**Hand-over after the visit: radio-controlled diving submersible**

The customer is a small model workshop that supplies aquaria and maritime museums with boats for pool shows. They want a radio-controlled diving model of the research submersible Alvin in its early form: one ducted stern propeller that steers, two tilting propellers on the flanks, white hull, red sail, lamps, and a basket and arm under the bow. They expect to build 12 a year. It is a premium piece. Price matters less than a boat that comes back up.

What it has to do:
- Dive to 3 m in fresh or chlorinated water, cruise, and hover without way on.
- Afloat, show the whole sail with the foredeck at the surface. Lie within 5° of level, afloat and submerged.
- Swing the stern propeller at least 30° each way. Turn the flank propellers through 90°, from lifting to driving ahead.
- Run a 30-minute show, at full throttle if the pilot likes.
- If radio contact fails, start to rise by itself within 30 s.
- The arm is posed by hand and must hold a 20 g shell.

What it has to fit:
- A transport crate, 1,000 × 330 × 550 mm inside, with nothing unscrewed.
- One person lifts it out of the water: 10 kg at most, drained.
- Between shows it stands on a table on its own underside.
- Their transmitters are nine-channel, 75 MHz.
- Their chargers are for 6 V lead-acid batteries and give 1.4 A. The boat must recharge in the 15 hours between closing and opening, with the hull shut.

Service is by their own people with hand tools. They want to test every dry space for leaks before a dive. A repair to one drive should not mean opening everything that is sealed.

## Design

**Twenty litres of hull, ten kilograms of boat**

The crate lets me draw the hull about 720 mm long, and the duct and bow fittings bring it to some 850 mm. The hull averages about 215 mm wide and 185 mm high. With its rounding that is over 20 litres, so a dry hull would need over 20 kg to go under, and I have 10. The hull therefore floods freely, and only the parts that must stay dry sit in sealed cylinders.

One long cylinder would need the fewest seals. But the flank propellers' shafts lie at 230 mm above the skids and the stern shaft at 132 mm, so long shafts and linkages would cross the flooded space, and every repair would open everything. I take four cylinders: one drive cylinder for the stern, one for each flank propeller, and a larger one for ballast and electronics. The drive cylinders are acrylic tube, 76.2 mm outside and 148 mm long over the caps. The ballast cylinder is 101.6 mm by 325 mm. The two flank cylinders lie side by side under the deck and clear the ballast cylinder below by 8 mm.

**Going down and coming back**

I could leave the boat always buoyant and drive it under. To float with the sail clear it needs about 4.3 N of spare lift, and I estimate 3.1 N from each flank propeller. Hovering would then use 4.3 of 6.2 N all the time. A bought 500 ml piston tank does it without continuous power, and its thread holds when the motor stops. The boat is to be weightless at 87% full: 0.435 kg × 9.81 = 4.3 N.

The piston pushes air into the closed cylinder. With about 1.7 litres of free air, taking in 0.5 litre raises the pressure by 0.5/1.2, or 0.4 bar. I design for 0.6 bar, which leaves room for a warm cylinder and the piston's friction. On a 70 mm piston that is 3,848 mm² × 0.06 MPa = 231 N, against 250 N rated. The margin is thin and the friction a guess, so the force at full stroke is to be measured before release. The same 0.6 bar puts 438 N on each end cap, or 146 N on each of three stainless tie rods. That is 32 MPa in their 2.4 mm necks, before tightening; the nuts' torque has yet to be set.

The tank lies at the forward end, under the sail and deck that it has to lift. Two 6 V, 7 Ah lead-acid batteries stand aslant on either side of that cylinder, low down. About 1.7 litres of closed-cell foam sits high under the deck. Four 16 g stainless discs on four studs set the trim.

**Steering the stern propeller**

A motor inside the duct would need a housing wider than its 28 mm body, where the shaft boss is 15 mm, and cables that flex at every turn. I keep the motor dry and put a universal joint exactly on the steering axis. The price is uneven running: at 35° one joint varies the propeller's speed by about a fifth each way in every turn.

The motor gives 700 rpm per volt through a 6:1 gearbox, so 700 rpm free at 6 V and 0.082 N·m per ampere. I expect 3 A at full throttle: 0.25 N·m against 0.4 rated. The five-bladed propeller is 127 mm in a 131 mm bore, a 2 mm tip gap. Two level vanes tie the ring to the shaft boss to protect that gap.

A 0.5 N·m servo with a 16 mm horn works a 22 mm tiller, which gives 0.69 N·m with the duct centred, where the linkage is weakest. At the servo's stall that is nearly 10 N of side force at the middle of the ring, 70 mm aft of the axis. For longer I count on 0.27 N·m, or 4 N. Rollers on the crank pins run in slotted rod ends, so each pushrod slides straight through its seal.

**The flank propellers**

Each is a bought azimuth drive with 1:1 bevel gears, turned by an outrunner of 1,300 rpm per volt. I leave out a reducer and suit the propeller to the motor instead: 40 mm diameter and only 13 mm pitch. I estimate 0.012 to 0.014 N·m at 7,300 rpm against 0.022 rated. A servo tilts the leg through 100°. The mitre gears in the hull need a set distance, so two dowels place each drive cap on the same after-deck shell that carries the azimuth drive.

**Making a dozen**

Laminated hull shells would need moulds, and then every saddle and boss bonded in. At twelve boats I print the shells in PA12, 2 mm thick, with saddles, battery cradles and screw bosses in one piece. They divide with bonded laps, so none is longer than about 345 mm. Critical dowel holes are reamed in jigs. The sail, duct, guards and arm are PA12 too. The propellers, deck lamp, bow camera and lamp bar are printed in resin, for fine edges. The eight small lamp housings are turned aluminium.

The caps are acetal, turned and then milled. Each has two O-rings of 3 mm cord, squeezed 19%. The bore of stock tube strays too far for that, so each tube end is bored first. Wet shafts, rods and straps are stainless 316. The propeller shaft runs in phosphor-bronze bushes, and levers and rod ends are milled brass. Trays are cut and bent aluminium. The skids and their side feet are 4 mm stainless rod, brazed, and the basket is bent brass sheet. Motors, servos, speed controllers, bearings, seals, sockets and the receiver are bought.

**Wires through water**

Each battery has its own 15 A fuse and its own feed to a power board in the ballast cylinder. There a relay and separate branch fuses keep a fault in one drive away from the radio and tank. A sealed switch on the sail works the relay. If the supply dies, a second relay puts the tank's switch unit on a reserve of its own, a 6.6 V, 300 mAh lithium iron phosphate pack under the electronics tray. One emptying stroke takes 3 A for 10 s, or 8 mAh. The pack refills through a diode while the charger holds the main batteries near 7.2 V. A timer cuts it off after a minute, so that a boat switched off empties its tank but doesn't drain the pack. Apart from the aerial's wire, every cable enters its cylinder through a keyed, sealed plug, and different keys keep battery, drive and lamp plugs apart. A quarter wave at 75 MHz is 1 m, so the aerial is a short whip on the sail plus an insulated wire under the deck, away from the power cables, with its own feed-through. A hose joins the tank to the flooded hull.

**Building and opening it**

The cylinders are built and leak-tested on the bench through a valve in each. With tyre valves, a tyre pump could reach 6 bar, ten times my design pressure, and burst one in someone's face. These valves have a hose tail for a hand vacuum pump instead: 0.3 bar of suction loads the seals from outside, as 3 m of water does, while air blown in would lift the lips of the drives' shaft seals. The lower hull takes its lamps, arm and skid frame first, then the main drive, batteries, ballast cylinder and stern gear. The flank drives hang in the top with the sail. Their cables are long enough to lay the top beside the boat while it is still plugged in. Eight screws close the hull.

**Against the brief**

- Crate: met. 853 mm long, or 876 mm with the duct hard over; 290 mm wide; 484 mm to the aerial's tip.
- Mass: met on an estimate of 8.4 kg, to be weighed.
- 3 m depth: 0.3 bar outside puts 0.03 × 50.8 / 2.6, or 0.6 MPa, in the largest tube's bored ends. The 0.6 bar inside governs: 1.2 MPa, against some 10 for acrylic under lasting load. Sealing to be tested. The batteries lie in the water, and their maker must say whether cases and valves stand 0.3 bar.
- Chlorinated water: not shown. The bare aluminium lamp housings need anodising, and the brass and acetal parts a soak test.
- Waterline and level: estimated within 2°, to be trimmed and tested.
- Hover: to be tested. There is no depth or tank-position sensor, so the pilot finds neutral by eye.
- Steering and tilt: met, 35° each way and 100°. Steering force under way is to be tested.
- 30-minute show: 13 A with everything running. At that rate the batteries give perhaps 60% of 14 Ah, so 8.4/13 is 39 minutes, or 31 from batteries aged to 80%. To be tested on aged ones. That is one such show a charge; the customer must be asked how many a day they run.
- Lost signal: the switch unit empties the tank. Its 130 mm at 13 mm/s takes 10 s, plus a few seconds' delay. Met on paper, to be tested, provided the receiver's failsafe also stops the flank propellers: reversed, they could hold the boat down against its 4.3 N of lift. If the supply itself dies, the tank would stay as it is without the reserve battery, which drives the same stroke; that too is met on paper, to be tested. A fault in the switch unit or the tank motor still means that the boat must be fetched. That stays open: it needs a drop weight with its own release, or the customer's answer on fetching.
- Charging: met on paper. 14 Ah × 1.2 / 1.4 A is 12 hours, through a capped socket under the sail's open hatch.
- Arm: a spring washer presses the elbow with 40 N. At 0.2 friction and 7 mm radius it holds 56 N·mm; the shell at 96 mm needs 19, and the forearm and hand about 8 more. The pose is met on paper. The fingers are fixed, so their grip on a shell is to be tested.
- Table: met on a level one, while nobody knocks it hard. On the skids alone, 76 mm apart, 82 N × 38 / 400, or 8 N, sideways at the sail's top would tip the boat onto someone. Side feet 160 mm apart, fore and aft, raise that to 82 × 80 / 400, or 16 N, for about 60 g and some drag. A harder knock can still tip it, so the feet must go wider: at the hull's 290 mm they would take 82 × 145 / 400, or 30 N. The stance is to be tested with the weighed boat.
- Radio: met for the transmitter, with eight of nine channels used. Reception through 3 m of pool water is to be tested.
- Leak tests: met on the bench, by suction through a valve in each cylinder. In the boat the top must come off first, and the valves of the main drive and the ballast cylinder face each other across 47 mm, so reaching them with the pump's hose is to be tested.
- Repairs: met for the drives, since each has its own cylinder, which a spanner and a blade open. Changing a battery or taking out the main drive is the awkward job, because the top and the ballast cylinder must come out first.
- Cost: not costed.

design.py (build123d, millimetres) builds the pieces and their assembly, and ends with product, the parts list, where each made piece names the folder of its shop programs. Its other words: bodies: what moves as one, the first standing still; joins: how the copies of a body hold; joints: a tree, each at 0 in the pose drawn; stops: copies that meet at the end of a range; loops: pins that close a linkage; couples: gears, screws, belts and cables; cables: drawn only; order: each copy with the way it comes from, and how far; show: about six seconds of the product at work; tube: a soft hose that may be pinched shut; yearly: how many are made in a year; spec: the ratings, loads, sizes and flows of such a product; drives: what moves each axis; tools: tool points with their payload; balances: it walks, flies, swims or balances. Part 1 of 5:

FILE: design.py
"""Radio-controlled diving model of the research submersible Alvin, with a free-flooding hull round four dry cylinders."""
import functools
import math

from build123d import *


# Sizes are in the boat's own directions: x forward from the sail's axis, y to port, z up from the skids.
FORE, AFT, PORT, STARBOARD, UP, DOWN = (Vector(v) for v in [(1, 0, 0), (-1, 0, 0), (0, 1, 0), (0, -1, 0), (0, 0, 1), (0, 0, -1)])
BOAT = Rot(0, 0, -90)
SIDES = (-1, 1)  # starboard, port

# ---- Hull ----
HULL_LINES = [
    # x, keel, floor, flank y, flank z, half beam, chine z, shoulder y, shoulder z, crown, top
    (-536, 94, 26, 35, 108, 35, 138, 35, 160, 20, 173),
    (-520, 84, 30, 46, 107, 46, 141, 46, 169, 28, 185),
    (-482, 70, 34, 59, 104, 59, 146, 59, 179, 35, 200),
    (-420, 56, 41, 76, 106, 76, 152, 76, 192, 44, 220),
    (-360, 41, 48, 91, 112, 91, 158, 91, 202, 52, 236),
    (-300, 26, 59, 105, 114, 105, 163, 105, 205, 56, 247),
    (-240, 15, 70, 115, 116, 115, 168, 115, 202, 55, 254),
    (-188, 14, 72, 118, 118, 118, 172, 118, 194, 50, 257),
    (-150, 14, 73, 119, 118, 119, 188, 119, 230, 68, 259),
    (-115, 14, 74, 121, 117, 122, 218, 120, 252, 68, 260),
    (-80, 15, 73, 125, 123, 130, 238, 119, 257, 60, 260),
    (-40, 27, 61, 131, 144, 140, 244, 114, 256, 55, 260),
    (0, 45, 53, 134, 162, 144, 245, 108, 256, 50, 260),
    (40, 67, 52, 131, 174, 142, 245, 105, 255, 50, 259),
    (85, 107, 52, 118, 190, 132, 245, 95, 253, 45, 257),
    (125, 144, 46, 100, 208, 118, 245, 85, 251, 40, 254),
    (160, 184, 40, 82, 224, 99, 245, 72, 249, 35, 251),
    (184, 226, 44, 70, 231, 80, 245, 60, 247, 30, 248)]
BOW_X, TAIL_END_X = HULL_LINES[-1][0], HULL_LINES[0][0]
WALL = 2
SEAM_Z = 170  # the top lifts off here
WAIST_X, TAIL_X = -150, -482  # bonded laps, so that each shell fits the printer
LIP, LIP_GAP, LIP_ROOT = 11, 0.3, 4
HULL_SCREW_X = (60, -85, -270, -420)
BLISTER_AT, BLISTER_R = (-345, 64, 121), 45
RAIL_FROM, RAIL_TO = (-284, 48), (-208, 63)
CLEAT_X, CLEAT_Z = -400, 145
DRAINS = ((120, 219), (-80, 182))  # x, z in the flanks
FORE_VENTS, AFT_VENTS, VENT_D = ((173, 0), (141, 58), (141, -58)), ((-205, 0), (-400, 0)), 3.5
FLOOD_X, FLOOD_D = (-20, -65, -108, -175, -228, -305, -340, -400, -462), 14
RIB = 4
INSERT_D, INSERT_L = 4, 5  # brass heat-set insert M3
PILOT_D, PILOT_L = 2.4, 12  # for a thread-forming screw 2.9
LEAD_IN, SHAFT_END, SCREW_CLEAR = 0.4, 0.5, 3.4  # clearance for M3

# ---- Sail ----
SAIL_LINES = [(236, 57, 143), (265, 54, 140), (300, 51, 136), (335, 48.5, 132), (375, 45.5, 127), (410, 43, 123)]  # z, nose radius, tail
SAIL_FLARE = [(244, 76, 144), (258, 62, 143), (265, 56, 141), (276, 50, 134)]
SAIL_TOP = ((-132, 385), (-40, 402), (60, 401))  # an arc in side view
SAIL_WALL, SAIL_EDGE = 1.6, 3  # the blend round its top
FOOT_OUTLINE, FOOT_T = ((-146, 62), (-85, 72), (-25, 78), (25, 67), (57, 39), (70, 0)), 2
HATCH_OUTLINE = ((-36, 21), (-8, 27), (17, 20), (27, 0))
SAIL_SCREWS, SAIL_PAD_Z, SAIL_INSERT_Z = ((30, 22), (30, -22), (-100, 0)), 253, 260.3
WINDOW_R, WINDOW_T, WINDOW_Z, WINDOW_H, WINDOW_ANGLE = 48, 1, 330, 48, 46
WINDOW_RIM, WINDOW_COLUMNS, WINDOW_ROWS, WINDOW_HOLE = 3, 8, 5, 1.9
PORTHOLE_X, PORTHOLE_Z, PORTHOLE_D, PORTHOLE_Y, PORTHOLE_T = 8, 368, 22, 47, 2
PORTHOLE_BOLTS, PORTHOLE_BOLT_D, PORTHOLE_BOLT_H = 8, 1.2, 0.8  # dummy heads on its rim
STEPS = ((6, 391), (-6, 341), (-12, 296))  # x, z
DOME_X, DOME_Z, DOME_R = -72, 399, 10
AERIAL_D, AERIAL_Z, AERIAL_L = 1.5, 406, 78
AERIAL_TIP = (3, 1.5)  # a head that spares the eyes
FERRULE_D, FERRULE_L, FERRULE_Z, FERRULE_BORE = 4, 22, 394, AERIAL_D + 0.1  # the whip's terminal: it stands through the dome from below
FERRULE_FLANGE, FERRULE_FLANGE_T, FERRULE_TAIL_D, FERRULE_TAIL, FERRULE_CUP = 6, 1.5, 3, 8, 5  # the lead is soldered into its tail
AERIAL_LEAD_D, AERIAL_BOOT_L, AERIAL_BOOT_T = 1.6, 16, 0.7  # a heat-shrink boot seals tail and lead
CHARGING_AT, CHARGING_CHEEK = (0, -3, 346), 8  # the charging socket's box lies in a channel across the sail, under the open hatch
MAST_X, MAST_Y, MAST_Z, MAST_D, MAST_L, MAST_STAYS = -88, -33, 360, 3, 56, (367, 393)
SWITCH_X, SWITCH_Z = -97, 394
SWITCH_D, SWITCH_L, SWITCH_INSERT_D, SWITCH_INSERT_L = 7, 15, 9, 6  # it screws into an insert from above
KNOB_AT = (-60, -16, 401)
SHELF_X, SHELF_Z = 72, 403
BEACON_D, BEACON_H, BEACON_CAP, BEACON_PEG = 11, 31, 19, 6
TOP_LIGHT_X = 36
SIDE_LIGHT_ANGLE, SIDE_LIGHT_Z = 54, 338

# ---- Lamps: sixteen 5 mm LEDs; those on the port flank mirror the starboard ones ----
LED_D, LED_FLANGE, LED_PITCH = 5, 5.8, 2.5
LED_BOOT_D, LED_BOOT_L = 4.6, 6  # legs and solder joints are potted in it
LAMP_D, LAMP_BELL, LAMP_L, LAMP_NECK = 9, 12, 16, 11
SAIL_LAMP_AT = (SHELF_X - 9, 9, SHELF_Z - 10)
FLANK_LAMPS = (((-16, 133, 150), 1), ((-12, 125, 133), 1), ((46, 119, 155), -1))  # back end, and whether it faces forward
DECK_LAMP_AT = (121, 0, 264)
BITT_AT, BITT_BASE, BITT_H = (115, -50), 20, 7
CAMERA_AT, CAMERA_D, CAMERA_L = (178, -61, 254), 9, 34
PROBE_AT, PROBE_YAW, PROBE_D, PROBE_L = (150, 88, 255), -17, 7, 62
LAMP_BAR_AT, LAMP_BAR_L, LAMP_BAR_LED = (75, 0, 83), 34, 10

# ---- Stern ----
SHAFT_Z, PIVOT_X, STEER, STEER_STOP = 132, -548, 35, 38
SHAFT_D, FLAT, FLAT_L = 4, 0.4, 5  # set screws that drive the propeller or a leg bear on flats
DUCT_X, DUCT_CHORD, DUCT_BORE, DUCT_D = 49, 43, 131, 147
EYE_Z, EYE_H, HORN_Z, STRUT_T = 54, 7, 70, 5  # above and below the shaft
VANE_T, VANE_ROOT = 4, 18  # a level vane on each side ties the ring to the shaft's boss
PIVOT_D, PIVOT_L, PIVOT_HEAD, PIVOT_THREAD, PIVOT_GAPS = 4, 6, 7, 4.5, (0.85, 1.4)  # shoulder screws; the gaps below and above
TILLER_W, TINE_T, FORK_PLAY = 8, 4, 0.6
BOSS_FROM, BOSS_L, BOSS_D = 21.3, 25, 15  # aft of the pivot
BULKHEAD_X, KEY_HOLE = -512, 4  # a hexagon key reaches the Cardan joint from below
KEY_SLOT = 52  # down to here under the shaft the key's hole is open aft, through the horn's slanted edge
RIM_CLEAR = 0.8  # the tail's rim is relieved inside, where the steering rod end runs through it
PROPELLER_D, PROPELLER_PITCH, BLADES = 127, 100, 5
BLADE_LINES = ((8, 19, 4), (22, 27, 3.4), (38, 38, 2.6), (52, 39, 2), (60, 29, 1.7), (64, 15, 1.5))  # radius, chord, thickness
HUB_FROM, HUB_L, HUB_D = 55.6, 25, 20
JOINT_D, JOINT_L, JOINT_SCREW, JOINT_SHAFT = 12, 18, 13, 8.5  # each half of the Cardan joint
JOURNAL_D, JOURNAL_EDGE, THRUST_T = 6, 0.2, 1.6  # its shoulders take the joint and the propeller's nut, and keep 0.4 of end float
BUSH_D, BUSH_L, BUSH_FLANGE, BUSH_FLANGE_T, BUSH_BORE = 9, 12, 12, 1.5, JOURNAL_D + 0.05
BUSH_PRESS = 0.06  # both are pressed into one bore that is reamed through, which sets them in line
COLLAR_HEX, COLLAR_L, COLLAR_OUT = 10, 10, 6  # it drives the propeller by a socket in the hub
PROPELLER_SHAFT_L, PROPELLER_THREAD = 79, 9

# ---- Thrusters ----
THRUSTER_X, THRUSTER_Z, FLANGE_Y, POD_Y = -186, 230, 74, 112
TILT_MIDDLE, TILT_SWING = 45, 50
LEG_D, POD_D, FLANGE_SCREW, FLANGE_WALL, NUT_TRAP = 7, 13, 7.5, 5.5, 1.5
FLANGE_FLOAT = 0.4  # up and down in its holes, to set the mitre gears
LIFT_D, LIFT_PITCH, LIFT_BLADES, LIFT_Z, LIFT_HUB = 40, 13, 3, 10, 7  # a fine pitch and narrow blades suit the fast, ungeared motor
LIFT_LINES = ((3, 6, 1.6), (9, 8, 1.4), (15, 8, 1.2), (20.4, 4, 1))
GUARD_D, GUARD_WALL, SPOKE_T = 46, 1.4, 2.4
MITRE_MODULE, MITRE_TEETH, MITRE_BACK, MITRE_SCREW = 0.8, 15, 12, 9.5
LEVER_T, LEVER_HUB, CRANK_R = 5, 13, 16
PIN_D, PIN_L, PIN_END, PIN_GAP = 3, 5.7, 0.3, 0.8  # crank pins
PIN_SHANK, PIN_SHANK_L, PIN_HOLE, PIN_HEAD, PIN_HEAD_T = 2.5, 2.5, 2.48, 4.5, 1
ROLLER_D, ROLLER_L, ROLLER_BORE = 5.5, PIN_L - 0.2, PIN_D + 0.1  # one on each pin, so that it does not drag the pushrod sideways

# ---- Drive cylinders: one pattern for the stern and both thrusters ----
TUBE_D, TUBE_WALL, DRIVE_L = 76.2, 3.175, 148  # acrylic tube 3 x 1/8 inch
SEAT_WALL, SEAT_L = 2.6, 17  # each end is bored for its O-rings, since the stock bore strays by up to 1.1
CAP_FLANGE, CAP_L, CAP_PLAY, CAP_FLOOR = 6, 22, 0.3, 10
PRY_SLOT = 2.5  # two in each flange, for a blade against the tube's end
GROOVES, GROOVE_W, GROOVE_GAP, CORD = (8, 14), 4, 2.425, 3  # O-rings of 3 mm cord, squeezed 19%; they and the pushrods are fitted with silicone grease
CABLE_CUP = 50
SOCKET_THREAD, SOCKET_IN, BOX_SOCKET_IN, PLUG_H, PLUG_L = 12, 16, 10, 20, 22  # bulkhead socket M12 x 1.5, and its angled plug
PLUG_TAIL, FEED_TAIL, FEED_PLUG_H, FEED_PLUG_L, FEED_D = (10, 7.2), (13, 11), 21, 30, 8.5  # a battery's plug is moulded on a cable of 2 x 2.5 mm2
SOCKET_FLAT, SOCKET_PLAY, SOCKET_NUT_T = 5, 0.1, 3  # the flat aims it in a D-hole, and a lock nut seats its O-ring
DRIVE_KEY, BATTERY_KEY, SERVICE_KEY, LAMP_KEY, CHARGING_KEY = 90, 45, 0, 135, 270  # the second key of each kind of socket: no plug enters another kind
DRIVE_AIM = 270  # plugs are aimed from port, rising
SHAFT_RISE, ROD_Y, ROD_RISE, ROD_D = 17, 22, 1, 3
TIE_RODS = ((-25, 14.5), (25, 14.5), (0, -29))
VALVE_THREAD, VALVE_RISE = 5, 18  # for a leak test with a hand vacuum pump
TIE_D, TIE_CLEAR, TIE_SEAT, TIE_STUB, TIE_OUT = 4, 4.3, 3, 9, 5  # plain rods: an M3 stub and a shoulder at one end, M4 at the other
TIE_RELIEF, TIE_RELIEF_L, TOMMY_D, TOMMY_AT = 2.4, 1.2, 1.6, 30
TIE_SEAL_D, TIE_SEAL_L = 6.4, 2.2  # an O-ring 4 x 1.5 seals round each rod, however tight its nut is
TIE_FOOT = CAP_L - TIE_SEAT
TIE_L = DRIVE_L - TIE_FOOT + TIE_OUT
DOWELS, LOCK_SCREW = ((-13, 8), (-13, -16)), (-13, -4)  # they place each drive cap on the shell that carries its gear or its steering axis
DOWEL_D, DOWEL_L, DOWEL_SEAT, LOCK_TAP, BRIDGE_T = 3, 12, 2.98, 9, 8
DOWEL_CLEAR, DOWEL_DRILL, DOWEL_DRILL_L = 3.05, 2.8, 10  # the shells' holes are drilled and reamed in a jig
SEAL_D, SEAL_W, SEAL_X, SEAL_MOUTH = 12, 4, 1.5, 7  # lip seal 4 x 12 x 4
BEARING_D, BEARING_W, BEARING_INNER, BEARING_SEAT = 13, 5, 6.9, 12.98  # ball bearing 624, shielded and greased for life
BEARINGS = (6, CAP_L - BEARING_W)
SLEEVE_D, SLEEVE_BORE, SLEEVE_L = 6.5, SHAFT_D - 0.02, BEARINGS[1] - BEARINGS[0] - BEARING_W  # pressed on the shaft between the inner rings
ROD_SEAT_D, ROD_SEAT_L, ROD_BUSH_L, ROD_CLEAR = 5.5, 9.5, 5, ROD_D + 0.2
SERVO_X, SERVO_RISE, SERVO_EARS = 50, -12.5, 7.5
SERVO_CASE, SERVO_HOLES, SERVO_OFFSET = (40, 20), (48, 10), 10  # standard servo
TRAY_T, TRAY_H, TRAY_L, TRAY_FOOT, TRAY_SCREW = 2, 28, 100, 6, 7
SPACER_L, SPACER_D, SPACER_BORE, PLATE_T, MOTOR_SCREW = 22, 6, 3.2, 2, 9.5  # motor face: M3 holes 19 apart
SPACERS, SPACER_TAP, PLATE_BORE = ((-18, 21), (18, 21)), 10.5, 11
MOTOR_D, MOTOR_SHAFT, GEARBOX_L = 28, 3.17, 24
COUPLING_X, COUPLING_L, COUPLING_D, COUPLING_SCREW = 26, 18, 10, 4.5
BEAM_COUPLING_D = 12
SHAFT_IN = COUPLING_X + COUPLING_L / 2 - 0.5
EYE_T, EYE_L, EYE_W, EYE_SLOT, EYE_SCREW, EYE_ROD = 6, 14.5, 9, (-2.7, 6), 10, 6  # slotted rod end
MAIN_DRIVE_X, THRUSTER_DRIVE_X, THRUSTER_DRIVE_Y = -480, -146, 41
MAIN_SADDLES, THRUSTER_SADDLES = (-365, -440), (-25, -120)
THRUSTER_SHAFT_L = THRUSTER_DRIVE_X + SHAFT_IN - THRUSTER_X - 5.5
MAIN_SHAFT_L = MAIN_DRIVE_X + SHAFT_IN - PIVOT_X - JOINT_SHAFT
THRUSTER_ROD_L = THRUSTER_DRIVE_X + SERVO_X - THRUSTER_X - 2 * EYE_ROD
STEERING_ROD_L = MAIN_DRIVE_X + SERVO_X - PIVOT_X - 2 * EYE_ROD
STRAP_T, STRAP_W, STRAP_LEG, STRAP_BEND, STRAP_EAR, STRAP_GAP = 0.8, 10, 3, 1.5, 11, 1.5
STRAP_DROP, STRAP_SCREW = STRAP_LEG + STRAP_BEND + STRAP_T, STRAP_T + STRAP_BEND + 6
CLAMP_T, CLAMP_WEB, CLAMP_EAR, CLAMP_SCREW_Y = 8, 6.5, 10, 90

# ---- Ballast cylinder: its tank lies forward, under the sail and deck that it lifts out of the water ----
BIG_D, BIG_L, BIG_X, BIG_Z = 101.6, 325, 40, 125  # acrylic tube 4 x 1/8 inch; lengths in it run aft from BIG_X
BIG_SADDLES = (12, -270)
BIG_ROD_R, SERVICE_R = 41.5, 27
BIG_RODS = [(BIG_ROD_R * math.cos(math.radians(a)), BIG_ROD_R * math.sin(math.radians(a))) for a in (90, 210, 330)]
TANK_STUDS = [(side * BIG_ROD_R, 0) for side in SIDES]
SERVICE_SOCKETS = [(SERVICE_R * math.cos(math.radians(a)), SERVICE_R * math.sin(math.radians(a))) for a in (240, 120, 300, 60, 180, 0)]
SERVICE_AIMS = (225, 160, 345, 20, 145, 35)  # main drive, starboard drive, lamps with switch and charger, port drive, starboard battery, port battery
BIG_VALVE, LONG_TIE_L = (0, -33), BIG_L - TIE_FOOT + TIE_OUT
AERIAL_RISE, AERIAL_PIN_D, AERIAL_PIN_H, AERIAL_PLUG_H, AERIAL_PLUG_L = 15, 6, 11, 13.5, 16  # the aerial's own feed-through, and its push-on plug
TANK_D, TANK_BORE, TANK_STROKE, TANK_L, TANK_HEAD, PISTON_L = 75, 70, 130, 158, 7, 13  # 500 ml
TANK_CUP, NIPPLE_D, NIPPLE_RISE = 75.4, 8, 24
TANK_MOTOR, GEAR_CASE_L, SPINDLE_D = (-21, 12), 10, 6
SPINDLE_BORE, SPINDLE_GUARD_D, SPINDLE_GAP = 8, 10, 1  # the spindle runs in a guard tube, which ends that short of the gear case
SPINDLE_SEAT_D, SPINDLE_SEAT_L, SPINDLE_FOOT_D, SPINDLE_FOOT_T, SPINDLE_LEG = 10.5, 4, 7, 2, 4  # its tail lies in the service cap, its legs stand on the board's screws
LOOM_TIES, LOOM_H, ROD_TIES, ROD_LOOM_H = (252, 294), 1.4, (208, 240, 270), 3.6  # cable ties on the guard, and on the upper tie rod
CABLE_TIE_W, CABLE_TIE_T, CABLE_TIE_HEAD = 2.5, 1, 4
DECK_T, DECK_DROP, DECK_W, DECK_L = 2, 31, 56, 126  # the tray is screwed to the service cap, and comes out with it, wired
DECK_FOOT_W, DECK_FOOT_DROP, DECK_SCREWS = 24, 45, ((-7, -41), (7, -41))
ARCH_X = CAP_FLOOR + TANK_L
TANK_STUD_L, TANK_STUD_THREAD = ARCH_X + DECK_T - TIE_FOOT + 6.5, 8
BOARD_T, BOARD_CORNER = 1.6, 2
BOARD_L, BOARD_W, BOARD_X, BOARD_HOLES, POST_D, POST_L = 70, 62, 262, (62, 46), 4.2, 4

# ---- Batteries: 6 V 7 Ah, one on each side of the keel ----
BATTERY_L, BATTERY_T, BATTERY_H, BATTERY_X = 151, 34, 94, -90
BATTERY_LEAN, BAR_OFF, BATTERY_FOOT = 57, 54, 42  # round the ballast cylinder's axis
PAD_T, PAD_GAP, PAD_L, END_PAD_L = 2, 1.4, 70, 30  # soft foam, squeezed 30%, takes up the spread of the batteries' sizes
BATTERY_OFF = BAR_OFF + PAD_GAP
FUSE_AT, FUSE_HOLDER = (-62, 83, 132), (25, 14, 30)
SOCKETS = {"battery": (22, -14), "main": (23, 24.8), "starboard": (13, 24.8), "port": (3, 24.8), "ballast": (-22.5, 24.8), "lights": (-13.5, 25), "receiver": (-4.5, 25), "service": (14.5, -26.4)}  # on the power board
CRADLES, CRADLE_SCREW, BAR_T, BAR_W, BAR_TIP, BAR_HOLE = (-128, -210), -60, 1.5, 12, 6, 3.6

# ---- Frame, basket and arm ----
FRAME_D, SKID_Y, SKID_AFT, OUTRIGGER_Y, BASKET_REACH = 4, 38, -270, 80, 140
CROSSBARS, COPE = (-16, 32, -192, -240), 1  # with side feet under their ends, so that it takes a harder knock to tip the boat
FRAME_POSTS, FRAME_POST_D, FRAME_PAD_Z, FRAME_PAD_H = (-45, -256), 6, 24, 21
STAY_D, STAY_ANGLE, STAY_R, STAY_FOOT, STAY_LEG = 3, 54, 6, 7, 46
STAY_CHEEKS = (-11, 6)  # the fork under the bow in which the stay hangs on a screw
BASKET_AT, BASKET_R, BASKET_H, BASKET_T, RIM_D = (107, 63), 53, 15, 0.8, 2.5
SHOULDER_AT, UPPER_ARM, FOREARM, HAND = (82, 30, 102), 67, 58, 38
FOREARM_ANGLE, HAND_ANGLE = 232, 206  # from port, rising
ELBOW_R, WRIST_R, KNUCKLE_W, CHEEK_T = 11, 8, 20, 4
SHOULDER_H, ELBOW_DROP, FOREARM_W = 10.5, 4, 6
SLEW_LUG, SLEW_LUG_H, SLEW_LUG_ANGLE = (4.6, 7.4), 4.5, 45
SLEW, ELBOW, WRIST = (-100, 5), (-15, 30), (-40, 30)

# ---- Foam and trim: the boat is weightless with its tank 87% full; then, and afloat with it empty, it lies level within 2 degrees ----
FOAM_FRONT, FOAM_L, FOAM_Z = -212, 138, 182
FOAM_SIDE = [(86, 0), (62, 30), (50, 42)]  # half width, height
SIDE_FOAM, SIDE_FOAM_AT, TAIL_FOAM = (84, 52, 33), (-72.5, 81, 203), (58, 76, 28)
BOW_FOAM, BOW_FOAM_AT = (42, 190, 54), (63, 0, 182)
PORT_FOAM, PORT_FOAM_AT = (58, 52, 33), (11, 81, 209)  # it carries the arm and the basket, which hang to port
TRIM_D, TRIM_T, TRIM_STUD = 32, 2.5, 35
TRIM_SEATS, TRIM_DISCS = [(x, side * y, z) for x, y, z in [(58, 34, 121), (-338, 62, 88)] for side in SIDES], 1  # each stud takes up to eight


# ---- Features, added to the piece that is being built ----
def block(x0, x1, y0, y1, z0, z1, mode=Mode.ADD):
    with Locations(((x0 + x1) / 2, (y0 + y1) / 2, (z0 + z1) / 2)):
        Box(abs(x1 - x0), abs(y1 - y0), abs(z1 - z0), mode=mode)


def pocket(*sizes):
    block(*sizes, mode=Mode.SUBTRACT)


def boss(starts, way, d, length, mode=Mode.ADD):
    """A cylinder from one point, or from each of a list of points."""
    with Locations(*[Plane(start, z_dir=way) for start in (starts if isinstance(starts, list) else [starts])]):
        Cylinder(d / 2, length, align=(Align.CENTER, Align.CENTER, Align.MIN), mode=mode)


def hole(starts, way, d, depth):
    boss(starts, way, d, depth, Mode.SUBTRACT)


def bar(start, end, d, mode=Mode.ADD):
    run = Vector(end) - Vector(start)
    boss(Vector(start), run, d, run.length, mode)


def ball(centre, radius, mode=Mode.ADD):
    with Locations(Vector(centre)):
        Sphere(radius, mode=mode)


def turned(*profile, mode=Mode.ADD, plane=Plane.XY):
    """Revolves corners (radius, height) about the plane's z."""
    with BuildSketch(Plane(plane.origin, x_dir=plane.x_dir, z_dir=-plane.y_dir)) as section:
        Polygon(*profile, align=None)
    revolve(section.sketch, Axis(plane.origin, plane.z_dir), mode=mode)


def prism(plane, corners, depth, mode=Mode.ADD):
    with BuildSketch(plane) as section:
        Polygon(*corners, align=None)
    extrude(section.sketch, depth, dir=plane.z_dir, mode=mode)


def hexagon(flats, turn=0):
    return [polar(flats / math.sqrt(3), turn + 60 * k) for k in range(6)]


def lead_in(starts, way, d):
    with Locations(*[Plane(start, z_dir=way) for start in starts]):
        Cone(d / 2 + LEAD_IN, d / 2 - LEAD_IN, 2 * LEAD_IN, align=(Align.CENTER, Align.CENTER, Align.MIN), mode=Mode.SUBTRACT)


def polar(radius, degrees):
    return radius * math.cos(math.radians(degrees)), radius * math.sin(math.radians(degrees))


def solve(function, low, high):
    """Where a steadily rising or falling function passes zero."""
    rising = function(high) > function(low)
    for _ in range(30):
        middle = (low + high) / 2
        low, high = (low, middle) if (function(middle) > 0) == rising else (middle, high)
    return middle


def course(steps, offset=0):
    """The edges of a flat path from the origin along x, moved to its left by offset. A step is a length, or a bend (degrees to the left, radius)."""
    point, heading, edges = Vector(0, 0), 0, []
    left = lambda angle: Vector(*polar(1, angle + 90))
    for step in steps:
        if isinstance(step, tuple):
            angle, radius = step[0], math.copysign(step[1], step[0])
            centre = point + left(heading) * radius
            edges.append(Edge.make_three_point_arc(*(centre + left(heading + angle * t) * (offset - radius) for t in (0, 0.5, 1))))
            heading += angle
            point = centre - left(heading) * radius
        else:
            end = point + Vector(*polar(step, heading))
            edges.append(Edge.make_line(point + left(heading) * offset, end + left(heading) * offset))
            point = end
    return edges


def band(steps, thickness):
    """The section of a strip that is bent along a course."""
    a, b = course(steps, thickness / 2), course(steps, -thickness / 2)
    return Face(Wire([*a, Edge.make_line(a[-1] @ 1, b[-1] @ 1), *b, Edge.make_line(b[0] @ 0, a[0] @ 0)]))


def bent_rod(steps, d):
    with BuildPart() as wire:
        with BuildSketch(Plane.YZ):
            Circle(d / 2)
        sweep(path=Wire(course(steps)))
    return wire.part


def rod(d, length, edge=0):
    with BuildPart() as piece:
        boss((0, 0, 0), UP, d, length)
        if edge:
            chamfer(piece.edges().filter_by(GeomType.CIRCLE), edge)
    return piece.part


def ring(bore, d, length, z=0):
    with BuildPart() as piece:
        turned((bore / 2, z), (d / 2, z), (d / 2, z + length), (bore / 2, z + length))
    return piece.part


def tapped(starts, way, depth, d=3, core=2.5, more=2):
    """A blind thread, and its drilled core beyond."""
    hole(starts, way, d, depth)
    hole(starts, way, core, depth + more)


# ---- The hull's skin ----
@functools.cache
def station(x):
    """The lines at x, on curves that pass through the rows and never overshoot them."""
    last = len(HULL_LINES) - 2
    k = max(0, min(last, sum(row[0] <= x for row in HULL_LINES) - 1))

    def slope(i, c):
        p, q = ((HULL_LINES[j + 1][c] - HULL_LINES[j][c]) / (HULL_LINES[j + 1][0] - HULL_LINES[j][0]) for j in (max(i - 1, 0), min(i, last)))
        return 2 * p * q / (p + q) if p * q > 0 else 0

    a, b = HULL_LINES[k], HULL_LINES[k + 1]
    h = b[0] - a[0]
    t = (x - a[0]) / h
    return [(1 + 2 * t) * (1 - t) ** 2 * a[c] + t * (1 - t) ** 2 * h * slope(k, c) + t * t * (3 - 2 * t) * b[c] + t * t * (t - 1) * h * slope(k + 1, c) for c in range(1, 11)]


def skin_point(x, upper, t):
    """On the port side: t runs from the keel, or from the top, to the chine."""
    keel, floor, flank_y, flank_z, beam, chine, shoulder_y, shoulder_z, crown, top = station(x)
    poles = [(0, top), (crown, top), (shoulder_y, shoulder_z), (beam, chine)] if upper else [(0, keel), (floor, keel), (flank_y, flank_z), (beam, chine)]
    weights = [(1 - t) ** 3, 3 * t * (1 - t) ** 2, 3 * t * t * (1 - t), t ** 3]
    return Vector(x, *(sum(w * pole[i] for w, pole in zip(weights, poles)) for i in (0, 1)))


def skin_normal(x, upper, t):
    across, along = skin_point(x, upper, t + 0.001) - skin_point(x, upper, t - 0.001), skin_point(x + 4, upper, t) - skin_point(x - 4, upper, t)
    return along.cross(across).normalized() * (1 if upper else -1)


def on_side(v, side):
    return Vector(v[0], side * v[1], v[2]) if isinstance(v, tuple) else Vector(v.X, side * v.Y, v.Z)


def flank(x, z, side=1):
    """The point of the skin at that height, and its outward normal."""
    upper = z > station(x)[5]
    t = solve(lambda t: skin_point(x, upper, t).Z - z, 0, 1)
    return on_side(skin_point(x, upper, t), side), on_side(skin_normal(x, upper, t), side)


def deck(x, y, upper=True):
    t = solve(lambda t: skin_point(x, upper, t).Y - abs(y), 0, 1)
    return Vector(x, y, skin_point(x, upper, t).Z)


def bottom(x, y):
    return deck(x, y, False)


def hull_section(x, inset, steps=6):
    def inward(upper, t):
        normal = skin_normal(x, upper, t)
        flat = Vector(0, normal.Y, normal.Z)
        return -flat.normalized(), inset / flat.length

    (below, a), (above, b) = inward(False, 1), inward(True, 1)
    chine = skin_point(x, True, 1) + (below + above) * (max(a, b, key=abs) / (1 + below.dot(above)))
    edges = []
    for upper in (False, True):
        half = [skin_point(x, upper, k / steps) + inward(upper, k / steps)[0] * inward(upper, k / steps)[1] for k in range(steps)] + [chine]
        way = (skin_point(x, upper, 1) - skin_point(x, upper, 0.999)).normalized() * (half[-1] - half[-2]).length
        points = [on_side(p, -1) for p in half[:0:-1]] + half
        edges.append(Edge.make_spline(points, [Vector(0, way.Y, -way.Z), way], parameters=list(range(len(points))), scale=False))
    return Wire(edges)


@functools.cache
def skin(x0, x1, inset=0):
    """The solid hull between two stations, smaller all round by inset."""
    count = max(round((x1 - x0) / FRAME_STEP), 6)
    return Solid.make_loft([hull_section(x0 + (x1 - x0) * k / count, inset) for k in range(count + 1)])


FRAME_STEP = (BOW_X - WAIST_X) / 24
FORE_SPAN, AFT_SPAN, TAIL_SPAN = (WAIST_X - 4 * FRAME_STEP, BOW_X), (WAIST_X - 25 * FRAME_STEP, WAIST_X + 3 * FRAME_STEP), (TAIL_END_X, TAIL_X + 3)
FAR = 300


def hollow(span, lips, ribs):
    """The room inside a shell: the skin less its wall, the thickened edges that carry lips, and the ribs."""
    with BuildPart() as room:
        add(skin(span[0] - (span is TAIL_SPAN), span[1] - WALL * (span is FORE_SPAN), WALL))
        if lips:
            with BuildPart(mode=Mode.SUBTRACT):
                for zone in lips:
                    block(*zone)
                add(skin(*span, 2 * WALL + LIP_GAP), mode=Mode.SUBTRACT)
        add(ribs, mode=Mode.SUBTRACT)
    return room.part


def outside(span, kept, lips):
    """All that is cut away round a shell: beyond its edges, and the rebates outside its lips."""
    with BuildPart() as waste:
        block(span[0] - 40, span[1] + 40, -FAR, FAR, -FAR, 2 * FAR)
        pocket(*kept)
        if lips:
            with BuildPart(mode=Mode.SUBTRACT):
                for zone in lips:
                    block(*zone)
                add(skin(*span, WALL + LIP_GAP), mode=Mode.INTERSECT)
    return waste.part


def hull_screw(x, side):
    """Where a screw through the skirt holds the top, and the way that it points out."""
    return flank(x, SEAM_Z + (LIP / 2 if x < WAIST_X else -LIP / 2), side)


def screw_bosses(xs):
    for x in xs:
        for side in SIDES:
            point, out = hull_screw(x, side)
            boss(point - out * (WALL + 0.8), -out, 8.5, 7.5)


def screw_holes(xs, in_lip):
    for x in xs:
        for side in SIDES:
            point, out = hull_screw(x, side)
            if in_lip:
                hole(point, -out, INSERT_D, WALL + LIP_GAP + INSERT_L + 1.5)
            else:
                hole(point + out, -out, SCREW_CLEAR, WALL + 2)
                hole(point - out * 0.2, out, 6.4, 3)


def saddle(x, z, tube_d):
    """A frame with a seat for a cylinder, and a boss for each screw of its strap."""
    top, span = z - STRAP_DROP - STRAP_GAP, tube_d / 2 + STRAP_SCREW
    with BuildPart() as frame:
        block(x - RIB / 2, x + RIB / 2, -FAR, FAR, 0, top)
        boss((x - STRAP_W / 2, 0, z), FORE, tube_d + 6, STRAP_W)
        boss([(x, side * span, top) for side in SIDES], DOWN, 9, PILOT_L + 2)
        pocket(x - 20, x + 20, -FAR, FAR, top, FAR)
        hole((x - 20, 0, z), FORE, tube_d, 40)
        hole([(x, side * span, top) for side in SIDES], DOWN, PILOT_D, PILOT_L)
        hole([(x - 20, side * polar(tube_d / 2 + 12, 42)[0], z - polar(tube_d / 2 + 12, 42)[1]) for side in SIDES], FORE, 12, 40)
        if z - tube_d / 2 - station(x)[0] > 30:
            hole((x - 20, 0, station(x)[0] + 18), FORE, 26, 40)
    return frame.part


def berth(x, off, down, side=1):
    """A point beside a battery: off from the ballast cylinder's axis, and down along the battery's face."""
    c, s = polar(1, BATTERY_LEAN)
    return Vector(x, side * (off * s - down * c), BIG_Z - off * c - down * s)


def berth_way(off, down, side=1):
    return (berth(0, off, down, side) - berth(0, 0, 0)).normalized()


def cradle(x):
    """A frame with a pocket for each battery, and a boss for each screw of the bar that holds them."""
    seat, back, head = BAR_OFF, BATTERY_OFF + BATTERY_T, BATTERY_FOOT - BATTERY_H - PAD_GAP
    half = [berth(x, *p) for p in [(BATTERY_OFF + 9, BATTERY_FOOT + 7), (BATTERY_OFF + 9, BATTERY_FOOT), (back, BATTERY_FOOT), (back, head), (seat, head), (seat, CRADLE_SCREW - 6)]]
    corners = [(p.Y, p.Z) for p in half] + [(FAR, half[-1].Z - 20), (FAR, 0)]
    with BuildPart() as frame:
        prism(Plane.YZ.offset(x - RIB / 2), corners + [(-y, z) for y, z in corners[::-1]], RIB)
        hole((x - RIB, 0, 30), FORE, 22, 2 * RIB)
        for side in SIDES:
            boss(berth(x, seat, CRADLE_SCREW, side), berth_way(1, 0, side), 9, 10)
            hole(berth(x, seat, CRADLE_SCREW, side), berth_way(1, 0, side), INSERT_D, INSERT_L + 2)
    return frame.part


def battery_stop(x0, x1):
    for side in SIDES:
        block(x0, x1, side * 26, side * 62, 0, 66)


def frame_pads(x):
    boss([(x, side * SKID_Y, FRAME_PAD_Z) for side in SIDES], UP, 10, FRAME_PAD_H)


def frame_pad_holes(x):
    hole([(x, side * SKID_Y, 0) for side in SIDES], UP, SCREW_CLEAR, 60)
    hole([(x, side * SKID_Y, FRAME_PAD_Z + FRAME_PAD_H) for side in SIDES], UP, 7, 12)


def trim_posts(seats, mode=Mode.ADD):
    boss(seats, DOWN, 11, 60, mode)


def trim_post_holes(seats):
    hole(seats, DOWN, INSERT_D, INSERT_L + 1.5)


def dowel_places(cap, side):
    return [Vector(cap) + Vector(0, side * y, z) for y, z in DOWELS]


def locating_holes(cap, side, depth):
    """For the dowels and the lock screw of the drive cap whose wet face is there."""
    dowels = dowel_places(cap, side)
    hole(dowels, AFT, DOWEL_CLEAR, BRIDGE_T)
    hole(dowels, AFT, DOWEL_DRILL, DOWEL_DRILL_L)
    hole(Vector(cap) + Vector(0, side * LOCK_SCREW[0], LOCK_SCREW[1]), AFT, SCREW_CLEAR, depth)
    lead_in(dowels, AFT, DOWEL_CLEAR)


def sector(plane, inner, outer, low, high, depth, mode=Mode.ADD):
    with BuildSketch(plane) as section:
        Circle(outer)
        Circle(inner, mode=Mode.SUBTRACT)
        Polygon((0, 0), *(polar(2 * outer, low + (high - low) * k / 4) for k in range(5)), align=None, mode=Mode.INTERSECT)
    extrude(section.sketch, depth, dir=plane.z_dir, mode=mode)


def stop_sector(plane, inner, outer, angles, bar_d, bar_r, depth):
    """A notch in which a stop bar swings between two angles."""
    more = math.degrees(math.asin(bar_d / 2 / bar_r))
    sector(plane, inner, outer, angles[0] - more, angles[1] + more, depth, Mode.SUBTRACT)


# ---- Hull shells ----
THRUSTER_DRIVE_Z, MAIN_DRIVE_Z = THRUSTER_Z - SHAFT_RISE, SHAFT_Z - SHAFT_RISE
PROBE_WAY = Vector(*polar(1, PROBE_YAW), 0)
STAY_Z = 2 * FRAME_D - COPE + 0.05
STAY_TOP = STAY_Z + STAY_D + 2 * (STAY_R - polar(STAY_R, STAY_ANGLE)[0]) + polar(STAY_LEG, STAY_ANGLE)[1]
STAY_SCREW_AT = (CROSSBARS[1] + STAY_CHEEKS[1], 0, STAY_TOP - STAY_D - 1.55)
TILLER_Z = ROD_RISE - SHAFT_RISE + EYE_T / 2 + FORK_PLAY
LEAD_HOLES = {"deck": (68, 77), "flank": ((-36, 150), (-32, 133), (88, 146))}  # where the lamps' leads pass the skin
FORE_JUNCTION, KEEL_JUNCTION, JUNCTION = (100, 0, 236), (104, 0, 140), (24, 30, 14)


def make_foredeck():
    lips = [(WAIST_X - LIP, WAIST_X + LIP_ROOT, -FAR, FAR, SEAM_Z + 1, FAR), (WAIST_X + 1, 130, -FAR, FAR, SEAM_Z - LIP, SEAM_Z + LIP_ROOT)]
    with BuildPart() as ribs:
        for x in THRUSTER_SADDLES:
            block(x - RIB / 2, x + RIB / 2, -FAR, FAR, THRUSTER_DRIVE_Z + STRAP_GAP, FAR)
            boss([(x, side * CLAMP_SCREW_Y, THRUSTER_DRIVE_Z + STRAP_GAP) for side in SIDES], UP, 9, PILOT_L + 2)
            hole([(x, side * CLAMP_SCREW_Y, THRUSTER_DRIVE_Z + STRAP_GAP) for side in SIDES], UP, PILOT_D, PILOT_L)
            hole([(x - RIB, side * THRUSTER_DRIVE_Y, THRUSTER_DRIVE_Z) for side in SIDES], FORE, TUBE_D, 2 * RIB)
            pocket(x - RIB, x + RIB, -24, 24, 0, 252)
            pocket(x - RIB, x + RIB, -5, 5, 0, FAR)  # lets the air pass along the crown
        boss([(x, y, SAIL_PAD_Z) for x, y in SAIL_SCREWS], UP, 10, 20)
        boss((*DECK_LAMP_AT[:2], 247), UP, 10, 20)
        block(FORE_JUNCTION[0] - 8, FORE_JUNCTION[0] + 8, -12, 12, FORE_JUNCTION[2] + JUNCTION[2], FAR)
        for (x, y, z), size, sides in [(SIDE_FOAM_AT, SIDE_FOAM, SIDES), (PORT_FOAM_AT, PORT_FOAM, [1])]:
            for side in sides:  # a shelf for each block of foam
                block(x - 15, x + 15, side * y, side * FAR, z + size[1] / 2, z + size[1] / 2 + WALL)
        for side in SIDES:
            block(BOW_FOAM_AT[0] - 15, BOW_FOAM_AT[0] + 15, side * 22, side * (22 + RIB), BOW_FOAM_AT[2] + BOW_FOAM[2], FAR)
        screw_bosses(HULL_SCREW_X[:2])
    with BuildPart() as shell:
        add(skin(*FORE_SPAN))
        with BuildPart():
            for side in SIDES:
                block(-4, 22, side * 138, side * 145, 243, 248)  # fender pads
            block(CAMERA_AT[0] - 4, CAMERA_AT[0] + 4, CAMERA_AT[1] - 12, CAMERA_AT[1] + 12, 244, CAMERA_AT[2] - CAMERA_D / 2 - 0.5)
            bitt = deck(*BITT_AT)
            boss(bitt + DOWN * 1.5, UP, BITT_BASE, 3)
            boss([bitt + PORT * side * 5 for side in SIDES], UP, 4, BITT_H)
            boss(bitt + Vector(0, -BITT_BASE / 2 + 1, BITT_H - 2.5), PORT, 2.4, BITT_BASE - 2)
            foot = Vector(PROBE_AT) + PROBE_WAY * 12
            boss(foot, PROBE_WAY, PROBE_D + 3.5, 9)
            boss(foot + PROBE_WAY * 4.5, DOWN, 6, 9)
            hole(Vector(PROBE_AT), PROBE_WAY, PROBE_D + 0.2, PROBE_L)
        add(hollow(FORE_SPAN, lips, ribs.part), mode=Mode.SUBTRACT)
        add(outside(FORE_SPAN, (WAIST_X, BOW_X + 20, -FAR, FAR, SEAM_Z, FAR), lips), mode=Mode.SUBTRACT)
        with BuildPart(mode=Mode.SUBTRACT):
            boss([(x, y, 240) for x, y in SAIL_SCREWS], UP, SCREW_CLEAR, 30)
            boss([(x, y, 243) for x, y in FORE_VENTS], UP, VENT_D, 20)
            boss([(8, 0, 250), (-60, 0, 250)], UP, 26, 20)  # the sail floods through these
            boss((*DECK_LAMP_AT[:2], 240), UP, 5.2, 30)
            boss([(LEAD_HOLES["deck"][0], side * LEAD_HOLES["deck"][1], 240) for side in SIDES], UP, 3, 30)
            for x, z in DRAINS:
                for side in SIDES:
                    point, out = flank(x, z, side)
                    boss(point + out * 2, -out, 5, 7)
        screw_holes(HULL_SCREW_X[:2], True)
    return shell.part


def make_after_deck():
    with BuildPart() as ribs:
        block(FOAM_FRONT, FOAM_FRONT + 3, -FAR, FAR, FOAM_Z + 12, FAR)
        hole((FOAM_FRONT - 1, 0, 249), FORE, 20, 5)
        hole([(FOAM_FRONT - 1, side * (THRUSTER_DRIVE_Y + LOCK_SCREW[0]), THRUSTER_DRIVE_Z + LOCK_SCREW[1]) for side in SIDES], FORE, 8, 5)  # for a driver
        for side in SIDES:
            block(FOAM_FRONT + 1, WAIST_X - LIP - 2, side * 16, side * (16 + RIB), 236, FAR)
        for side in SIDES:
            boss((THRUSTER_X, side * (FLANGE_Y - FLANGE_WALL - NUT_TRAP - 0.2), THRUSTER_Z), PORT * side, 27, 26)
    with BuildPart() as shell:
        add(skin(*AFT_SPAN))
        with BuildPart():
            for side in SIDES:
                boss((THRUSTER_X, side * 40, THRUSTER_Z), PORT * side, 24, FLANGE_Y - 40)
                rail = [deck(RAIL_FROM[0] + (RAIL_TO[0] - RAIL_FROM[0]) * t, side * (RAIL_FROM[1] + (RAIL_TO[1] - RAIL_FROM[1]) * t)) for t in (0, 0.5, 1)]
                sag = rail[1] - (rail[0] + rail[2]) / 2
                bar(rail[0] + sag / 2, rail[2] + sag / 2, 3)
        add(hollow(AFT_SPAN, None, ribs.part), mode=Mode.SUBTRACT)
        add(outside(AFT_SPAN, (TAIL_X + LIP_GAP, WAIST_X, -FAR, FAR, SEAM_Z, FAR), None), mode=Mode.SUBTRACT)
        with BuildPart(mode=Mode.SUBTRACT):
            for side in SIDES:
                boss((THRUSTER_X, side * 30, THRUSTER_Z), PORT * side, 20, FLANGE_Y - FLANGE_WALL - NUT_TRAP - 30)
                for x in (THRUSTER_X - FLANGE_SCREW, THRUSTER_X + FLANGE_SCREW):  # these keep the nuts from turning
                    block(x - 2.15, x + 2.15, side * 64, side * (FLANGE_Y - FLANGE_WALL), THRUSTER_Z - 3, THRUSTER_Z + 3)
                boss((THRUSTER_X, side * 60, THRUSTER_Z), PORT * side, 10 + 2 * FLANGE_FLOAT, 20)
                boss((THRUSTER_X, side * FLANGE_Y, THRUSTER_Z), PORT * side, 21, 30)
                boss([(THRUSTER_X + way * FLANGE_SCREW, side * (FLANGE_Y + 1), THRUSTER_Z) for way in SIDES], STARBOARD * side, 2 + 2 * FLANGE_FLOAT, FLANGE_WALL + 2)
            boss([deck(x, y) + UP * 2 for x, y in AFT_VENTS], DOWN, VENT_D, 7)
        with BuildPart():  # a bridge under the foredeck's lip places both thruster cylinders
            face, foot, head = THRUSTER_DRIVE_X, THRUSTER_DRIVE_Z + DOWELS[1][1] - 5, 242
            block(face - BRIDGE_T, face, -17, 17, THRUSTER_DRIVE_Z, head)
            for side in SIDES:
                block(face - BRIDGE_T, face, side * 16, side * (THRUSTER_DRIVE_Y + LOCK_SCREW[0] + 5), foot, head)
                prism(Plane.XZ.offset(side * (16 + RIB / 2) - RIB / 2), [(face - BRIDGE_T, foot), (face - BRIDGE_T, head), (FOAM_FRONT + 1, head), (FOAM_FRONT + 1, head - 12)], RIB)
                locating_holes((face, side * THRUSTER_DRIVE_Y, THRUSTER_DRIVE_Z), side, BRIDGE_T)
        screw_holes(HULL_SCREW_X[2:], False)
    return shell.part


def make_fore_bottom():
    lips = [(WAIST_X - LIP, WAIST_X + LIP_ROOT, -FAR, FAR, 0, SEAM_Z - LIP - 1)]
    with BuildPart() as ribs:
        add(saddle(BIG_SADDLES[0], BIG_Z, BIG_D))
        add(cradle(CRADLES[0]))
        battery_stop(BATTERY_X + 0.3, BATTERY_X + 3.3)
        frame_pads(FRAME_POSTS[0])
        boss(Vector(SHOULDER_AT), UP, 12, 14)
        block(KEEL_JUNCTION[0] - 7, KEEL_JUNCTION[0] + 7, -9, 9, 0, KEEL_JUNCTION[2])
        trim_posts(TRIM_SEATS[:2])
        x, y, z = FUSE_AT
        for side in SIDES:  # a shelf for each battery's fuse
            block(x - FUSE_HOLDER[0] / 2, x + FUSE_HOLDER[0] / 2, side * (y - FUSE_HOLDER[1] / 2), side * FAR, z - RIB, z)
    with BuildPart() as shell:
        add(skin(*FORE_SPAN))
        with BuildPart():
            frame_pads(FRAME_POSTS[0])
            boss(Vector(SHOULDER_AT), UP, 18, 22)
            sector(Plane.XY.shift_origin((*SHOULDER_AT[:2], 0)).offset(SHOULDER_AT[2] - SLEW_LUG_H), *SLEW_LUG, -90 - SLEW_LUG_ANGLE, -90 + SLEW_LUG_ANGLE, SLEW_LUG_H + 1)  # stops the arm's slew
            block(LAMP_BAR_AT[0] - 6, LAMP_BAR_AT[0] + 3, -14, 14, LAMP_BAR_AT[2] + 5, LAMP_BAR_AT[2] + 24)
            block(*(CROSSBARS[1] + x for x in STAY_CHEEKS), -4, 4, STAY_SCREW_AT[2] - 4, STAY_TOP + 18)
            pocket(CROSSBARS[1] - STAY_D / 2 - 0.5, CROSSBARS[1] + STAY_D / 2 + 0.5, -5, 5, 0, STAY_TOP + 0.3)
            hole(STAY_SCREW_AT, AFT, SCREW_CLEAR, STAY_CHEEKS[1])
            hole(STAY_SCREW_AT, AFT, PILOT_D, STAY_CHEEKS[1] - STAY_CHEEKS[0])
            for back, way in FLANK_LAMPS:
                for side in SIDES:
                    holder = on_side(back, side) + FORE * way * 4
                    boss(holder, FORE * way, LAMP_D + 3.4, 7)
                    boss(holder + FORE * way * 3.5, STARBOARD * side, 5, 30)
                    hole(holder - FORE * way, FORE * way, LAMP_D + 0.2, 9)
        add(hollow(FORE_SPAN, lips, ribs.part), mode=Mode.SUBTRACT)
        add(outside(FORE_SPAN, (WAIST_X, BOW_X + 20, -FAR, FAR, 0, SEAM_Z), lips), mode=Mode.SUBTRACT)
        with BuildPart(mode=Mode.SUBTRACT):
            boss([bottom(x, 0) + DOWN * 8 for x in FLOOD_X if x > WAIST_X], UP, FLOOD_D, 16)
            boss([berth(WAIST_X - LIP - 1, BATTERY_OFF + BATTERY_T - 4, BATTERY_FOOT - BATTERY_H + 1, side) for side in SIDES], FORE, 8.6, LIP + LIP_ROOT + 2)  # clears the batteries' corners
            boss(Vector(SHOULDER_AT) + DOWN, UP, INSERT_D, INSERT_L + 4)
            boss([(LAMP_BAR_AT[0] - 2.5, side * LAMP_BAR_LED, LAMP_BAR_AT[2]) for side in SIDES], UP, 3, 24)
            for x, z in LEAD_HOLES["flank"]:
                for side in SIDES:
                    point, out = flank(x, z, side)
                    boss(point + out * 2, -out, 3.5, 7)
        frame_pad_holes(FRAME_POSTS[0])
        trim_post_holes(TRIM_SEATS[:2])
        screw_holes(HULL_SCREW_X[:2], False)
    return shell.part

def make_after_bottom():
    lips = [(TAIL_X + 1, WAIST_X - 3 * LIP, -FAR, FAR, SEAM_Z - LIP_ROOT, SEAM_Z + LIP), (TAIL_X - LIP, TAIL_X + LIP_ROOT, -FAR, FAR, 0, SEAM_Z - 5)]
    with BuildPart() as ribs:
        add(saddle(BIG_SADDLES[1], BIG_Z, BIG_D))
        for x in MAIN_SADDLES:
            add(saddle(x, MAIN_DRIVE_Z, TUBE_D))
        add(cradle(CRADLES[1]))
        battery_stop(BATTERY_X - BATTERY_L - PAD_GAP - 3, BATTERY_X - BATTERY_L - PAD_GAP)
        frame_pads(FRAME_POSTS[1])
        screw_bosses(HULL_SCREW_X[2:])
        trim_posts(TRIM_SEATS[2:])
    with BuildPart() as shell:
        add(skin(*AFT_SPAN))
        for side in SIDES:
            with Locations(Plane(on_side(BLISTER_AT, side), x_dir=STARBOARD * side, z_dir=FORE)):
                Sphere(BLISTER_R)
            point, out = flank(CLEAT_X, CLEAT_Z, side)
            boss(point - out, out, 3, 6)
            boss(point + out * 5 + FORE * 7, AFT, 3.4, 14)
        frame_pads(FRAME_POSTS[1])
        add(hollow(AFT_SPAN, lips, ribs.part), mode=Mode.SUBTRACT)
        with BuildPart(mode=Mode.SUBTRACT):
            with Locations(*[Plane(on_side(BLISTER_AT, side), x_dir=STARBOARD * side, z_dir=FORE) for side in SIDES]):
                Sphere(BLISTER_R - WALL)
            pocket(-FAR * 2, 0, -BLISTER_AT[1] + 2, BLISTER_AT[1] - 2, 0, FAR)
            pocket(MAIN_SADDLES[0] - RIB / 2 - 1, MAIN_SADDLES[0] + RIB / 2 + 1, -70, 70, 0, MAIN_DRIVE_Z - STRAP_DROP - 1)
            trim_posts(TRIM_SEATS[2:], Mode.SUBTRACT)
        add(outside(AFT_SPAN, (TAIL_X, WAIST_X, -FAR, FAR, 0, SEAM_Z), lips), mode=Mode.SUBTRACT)
        hole([bottom(x, 0) + DOWN * 6 for x in FLOOD_X if x < WAIST_X], UP, FLOOD_D, 12)
        frame_pad_holes(FRAME_POSTS[1])
        trim_post_holes(TRIM_SEATS[2:])
        screw_holes(HULL_SCREW_X[2:], True)
    return shell.part


def make_tail_cone():
    with BuildPart() as ribs:  # a bulkhead, and a ledge on each side that stops the tiller
        block(BULKHEAD_X, BULKHEAD_X + 3, -FAR, FAR, 0, FAR)
        for side in SIDES:
            block(PIVOT_X + polar(ROD_Y, STEER_STOP)[1] + TILLER_W / 2, BULKHEAD_X, side * 12, side * FAR, SHAFT_Z + TILLER_Z + FORK_PLAY, SHAFT_Z + TILLER_Z + TINE_T + 1)
        hole((BULKHEAD_X + 5, 0, SHAFT_Z), AFT, 2 * SHAFT_D, 10)
        hole((BULKHEAD_X + 5, ROD_Y, MAIN_DRIVE_Z + ROD_RISE), AFT, ROD_D + 1.4, 10)
        hole([(BULKHEAD_X + 5, 0, SHAFT_Z + way * 30) for way in SIDES], AFT, 24, 10)
    with BuildPart() as shell:
        add(skin(*TAIL_SPAN))
        with BuildPart():
            for way, gap in zip(SIDES, PIVOT_GAPS):  # the horns in which the duct's shoulder screws turn
                under = EYE_Z + EYE_H + gap
                side_view = [(TAIL_X + 2, 50), (TAIL_END_X + 1.5, 36), (PIVOT_X + 7, under), (PIVOT_X, under), (PIVOT_X, HORN_Z), (TAIL_X - 22, HORN_Z), (TAIL_X + 2, 58)]
                prism(Plane.XZ.offset(-5.5), [(x, SHAFT_Z + way * z) for x, z in side_view], 11)
                boss((PIVOT_X, 0, SHAFT_Z + way * under), UP * way, 11, HORN_Z - under)
                hole((PIVOT_X, 0, SHAFT_Z + way * (EYE_Z + EYE_H + PIVOT_L - 0.5)), UP * way, PIVOT_HEAD + 0.6, HORN_Z)
            hole((PIVOT_X, 0, 0), UP, PIVOT_D + 0.25, FAR)
        add(hollow(TAIL_SPAN, None, ribs.part), mode=Mode.SUBTRACT)
        pocket(TAIL_X, TAIL_X + 20, -FAR, FAR, 0, FAR)
        with BuildPart():  # places the main cylinder, and with it the Cardan joint on the steering axis
            block(BULKHEAD_X, MAIN_DRIVE_X, LOCK_SCREW[0] - 6, LOCK_SCREW[0] + 6, MAIN_DRIVE_Z + DOWELS[1][1] - 5, MAIN_DRIVE_Z + DOWELS[0][1] + 5)
        locating_holes((MAIN_DRIVE_X, 0, MAIN_DRIVE_Z), 1, MAIN_DRIVE_X - BULKHEAD_X)
        hole((PIVOT_X + JOINT_SCREW, 0, SHAFT_Z), DOWN, KEY_HOLE, FAR)
        pocket(PIVOT_X, PIVOT_X + JOINT_SCREW, -KEY_HOLE / 2, KEY_HOLE / 2, SHAFT_Z - KEY_SLOT, SHAFT_Z)
        rod_z, half = MAIN_DRIVE_Z + ROD_RISE, EYE_T / 2 + RIM_CLEAR
        pocket(TAIL_END_X - 1, TAIL_END_X + EYE_L, ROD_Y, ROD_Y - EYE_LOW + RIM_CLEAR, rod_z - half, rod_z + half)
    return shell.part


# ---- Sail ----
def teardrop(z, radius, tail, tip=2):
    half = [(-tail, tip), (-0.62 * tail, 0.62 * radius), (-0.3 * tail, 0.93 * radius), *(polar(radius, a) for a in (90, 60, 30))]
    points = [Vector(x, y, z) for x, y in half + [(radius, 0)] + [(x, -y) for x, y in half[::-1]]]
    run = [0, 5.4, 9.6, 13.6, 16.2, 18.8, 21.4]
    curve = Edge.make_spline(points, parameters=run + [2 * run[-1] - s for s in run[-2::-1]])
    return Wire([curve, Edge.make_line(points[-1], points[0])])


def sail_radius(z):
    (z0, r0, _), (z1, r1, _) = next(pair for pair in zip(SAIL_LINES, SAIL_LINES[1:]) if z <= pair[1][0])
    return r0 + (r1 - r0) * (z - z0) / (z1 - z0)


def mirrored_outline(half):
    """A plan with a straight aft edge, from its port half."""
    with BuildSketch() as plan:
        with BuildLine():
            Spline(*half, *[(x, -y) for x, y in half[-2::-1]])
            Line((half[0][0], -half[0][1]), half[0])
        make_face()
    return plan.sketch


def sail_body(wall):
    with BuildPart() as body:
        add(Solid.make_loft([teardrop(z - wall, radius - wall, tail - 4 * wall, 2 - wall / 4) for z, radius, tail in SAIL_LINES]))
        with BuildSketch(Plane.XZ):
            with BuildLine():
                arc = ThreePointArc(*[(x * 1.2, z - wall) for x, z in SAIL_TOP])
                Polyline(arc @ 1, (80, 450), (-170, 450), arc @ 0)
            make_face()
        extrude(amount=80, both=True, mode=Mode.SUBTRACT)
        fillet(body.faces().filter_by(GeomType.CYLINDER).edges().filter_by(GeomType.BSPLINE), SAIL_EDGE - wall)
    return body.part


def window_screws():
    """Angle round the sail and height above the pane's lower edge."""
    edge = WINDOW_ANGLE - math.degrees(WINDOW_RIM / WINDOW_R)
    return [(edge * (2 * i / (WINDOW_COLUMNS - 1) - 1), WINDOW_RIM + (WINDOW_H - 2 * WINDOW_RIM) * j / (WINDOW_ROWS - 1))
            for i in range(WINDOW_COLUMNS) for j in range(WINDOW_ROWS) if i in (0, WINDOW_COLUMNS - 1) or j in (0, WINDOW_ROWS - 1)]


def window_band(inner, outer, angle, z0, z1, mode=Mode.ADD):
    with BuildSketch(Plane.XY.offset(z0)) as band:
        Circle(outer)
        Circle(inner, mode=Mode.SUBTRACT)
        Polygon((0, 0), polar(3 * outer, -angle), polar(3 * outer, angle), align=None, mode=Mode.INTERSECT)
    extrude(band.sketch, z1 - z0, mode=mode)


def radial(angle):
    return Vector(*polar(1, angle), 0)


SIDE_LIGHT_R = sail_radius(SIDE_LIGHT_Z) - 5.5
TOP_LIGHT_Z = 398
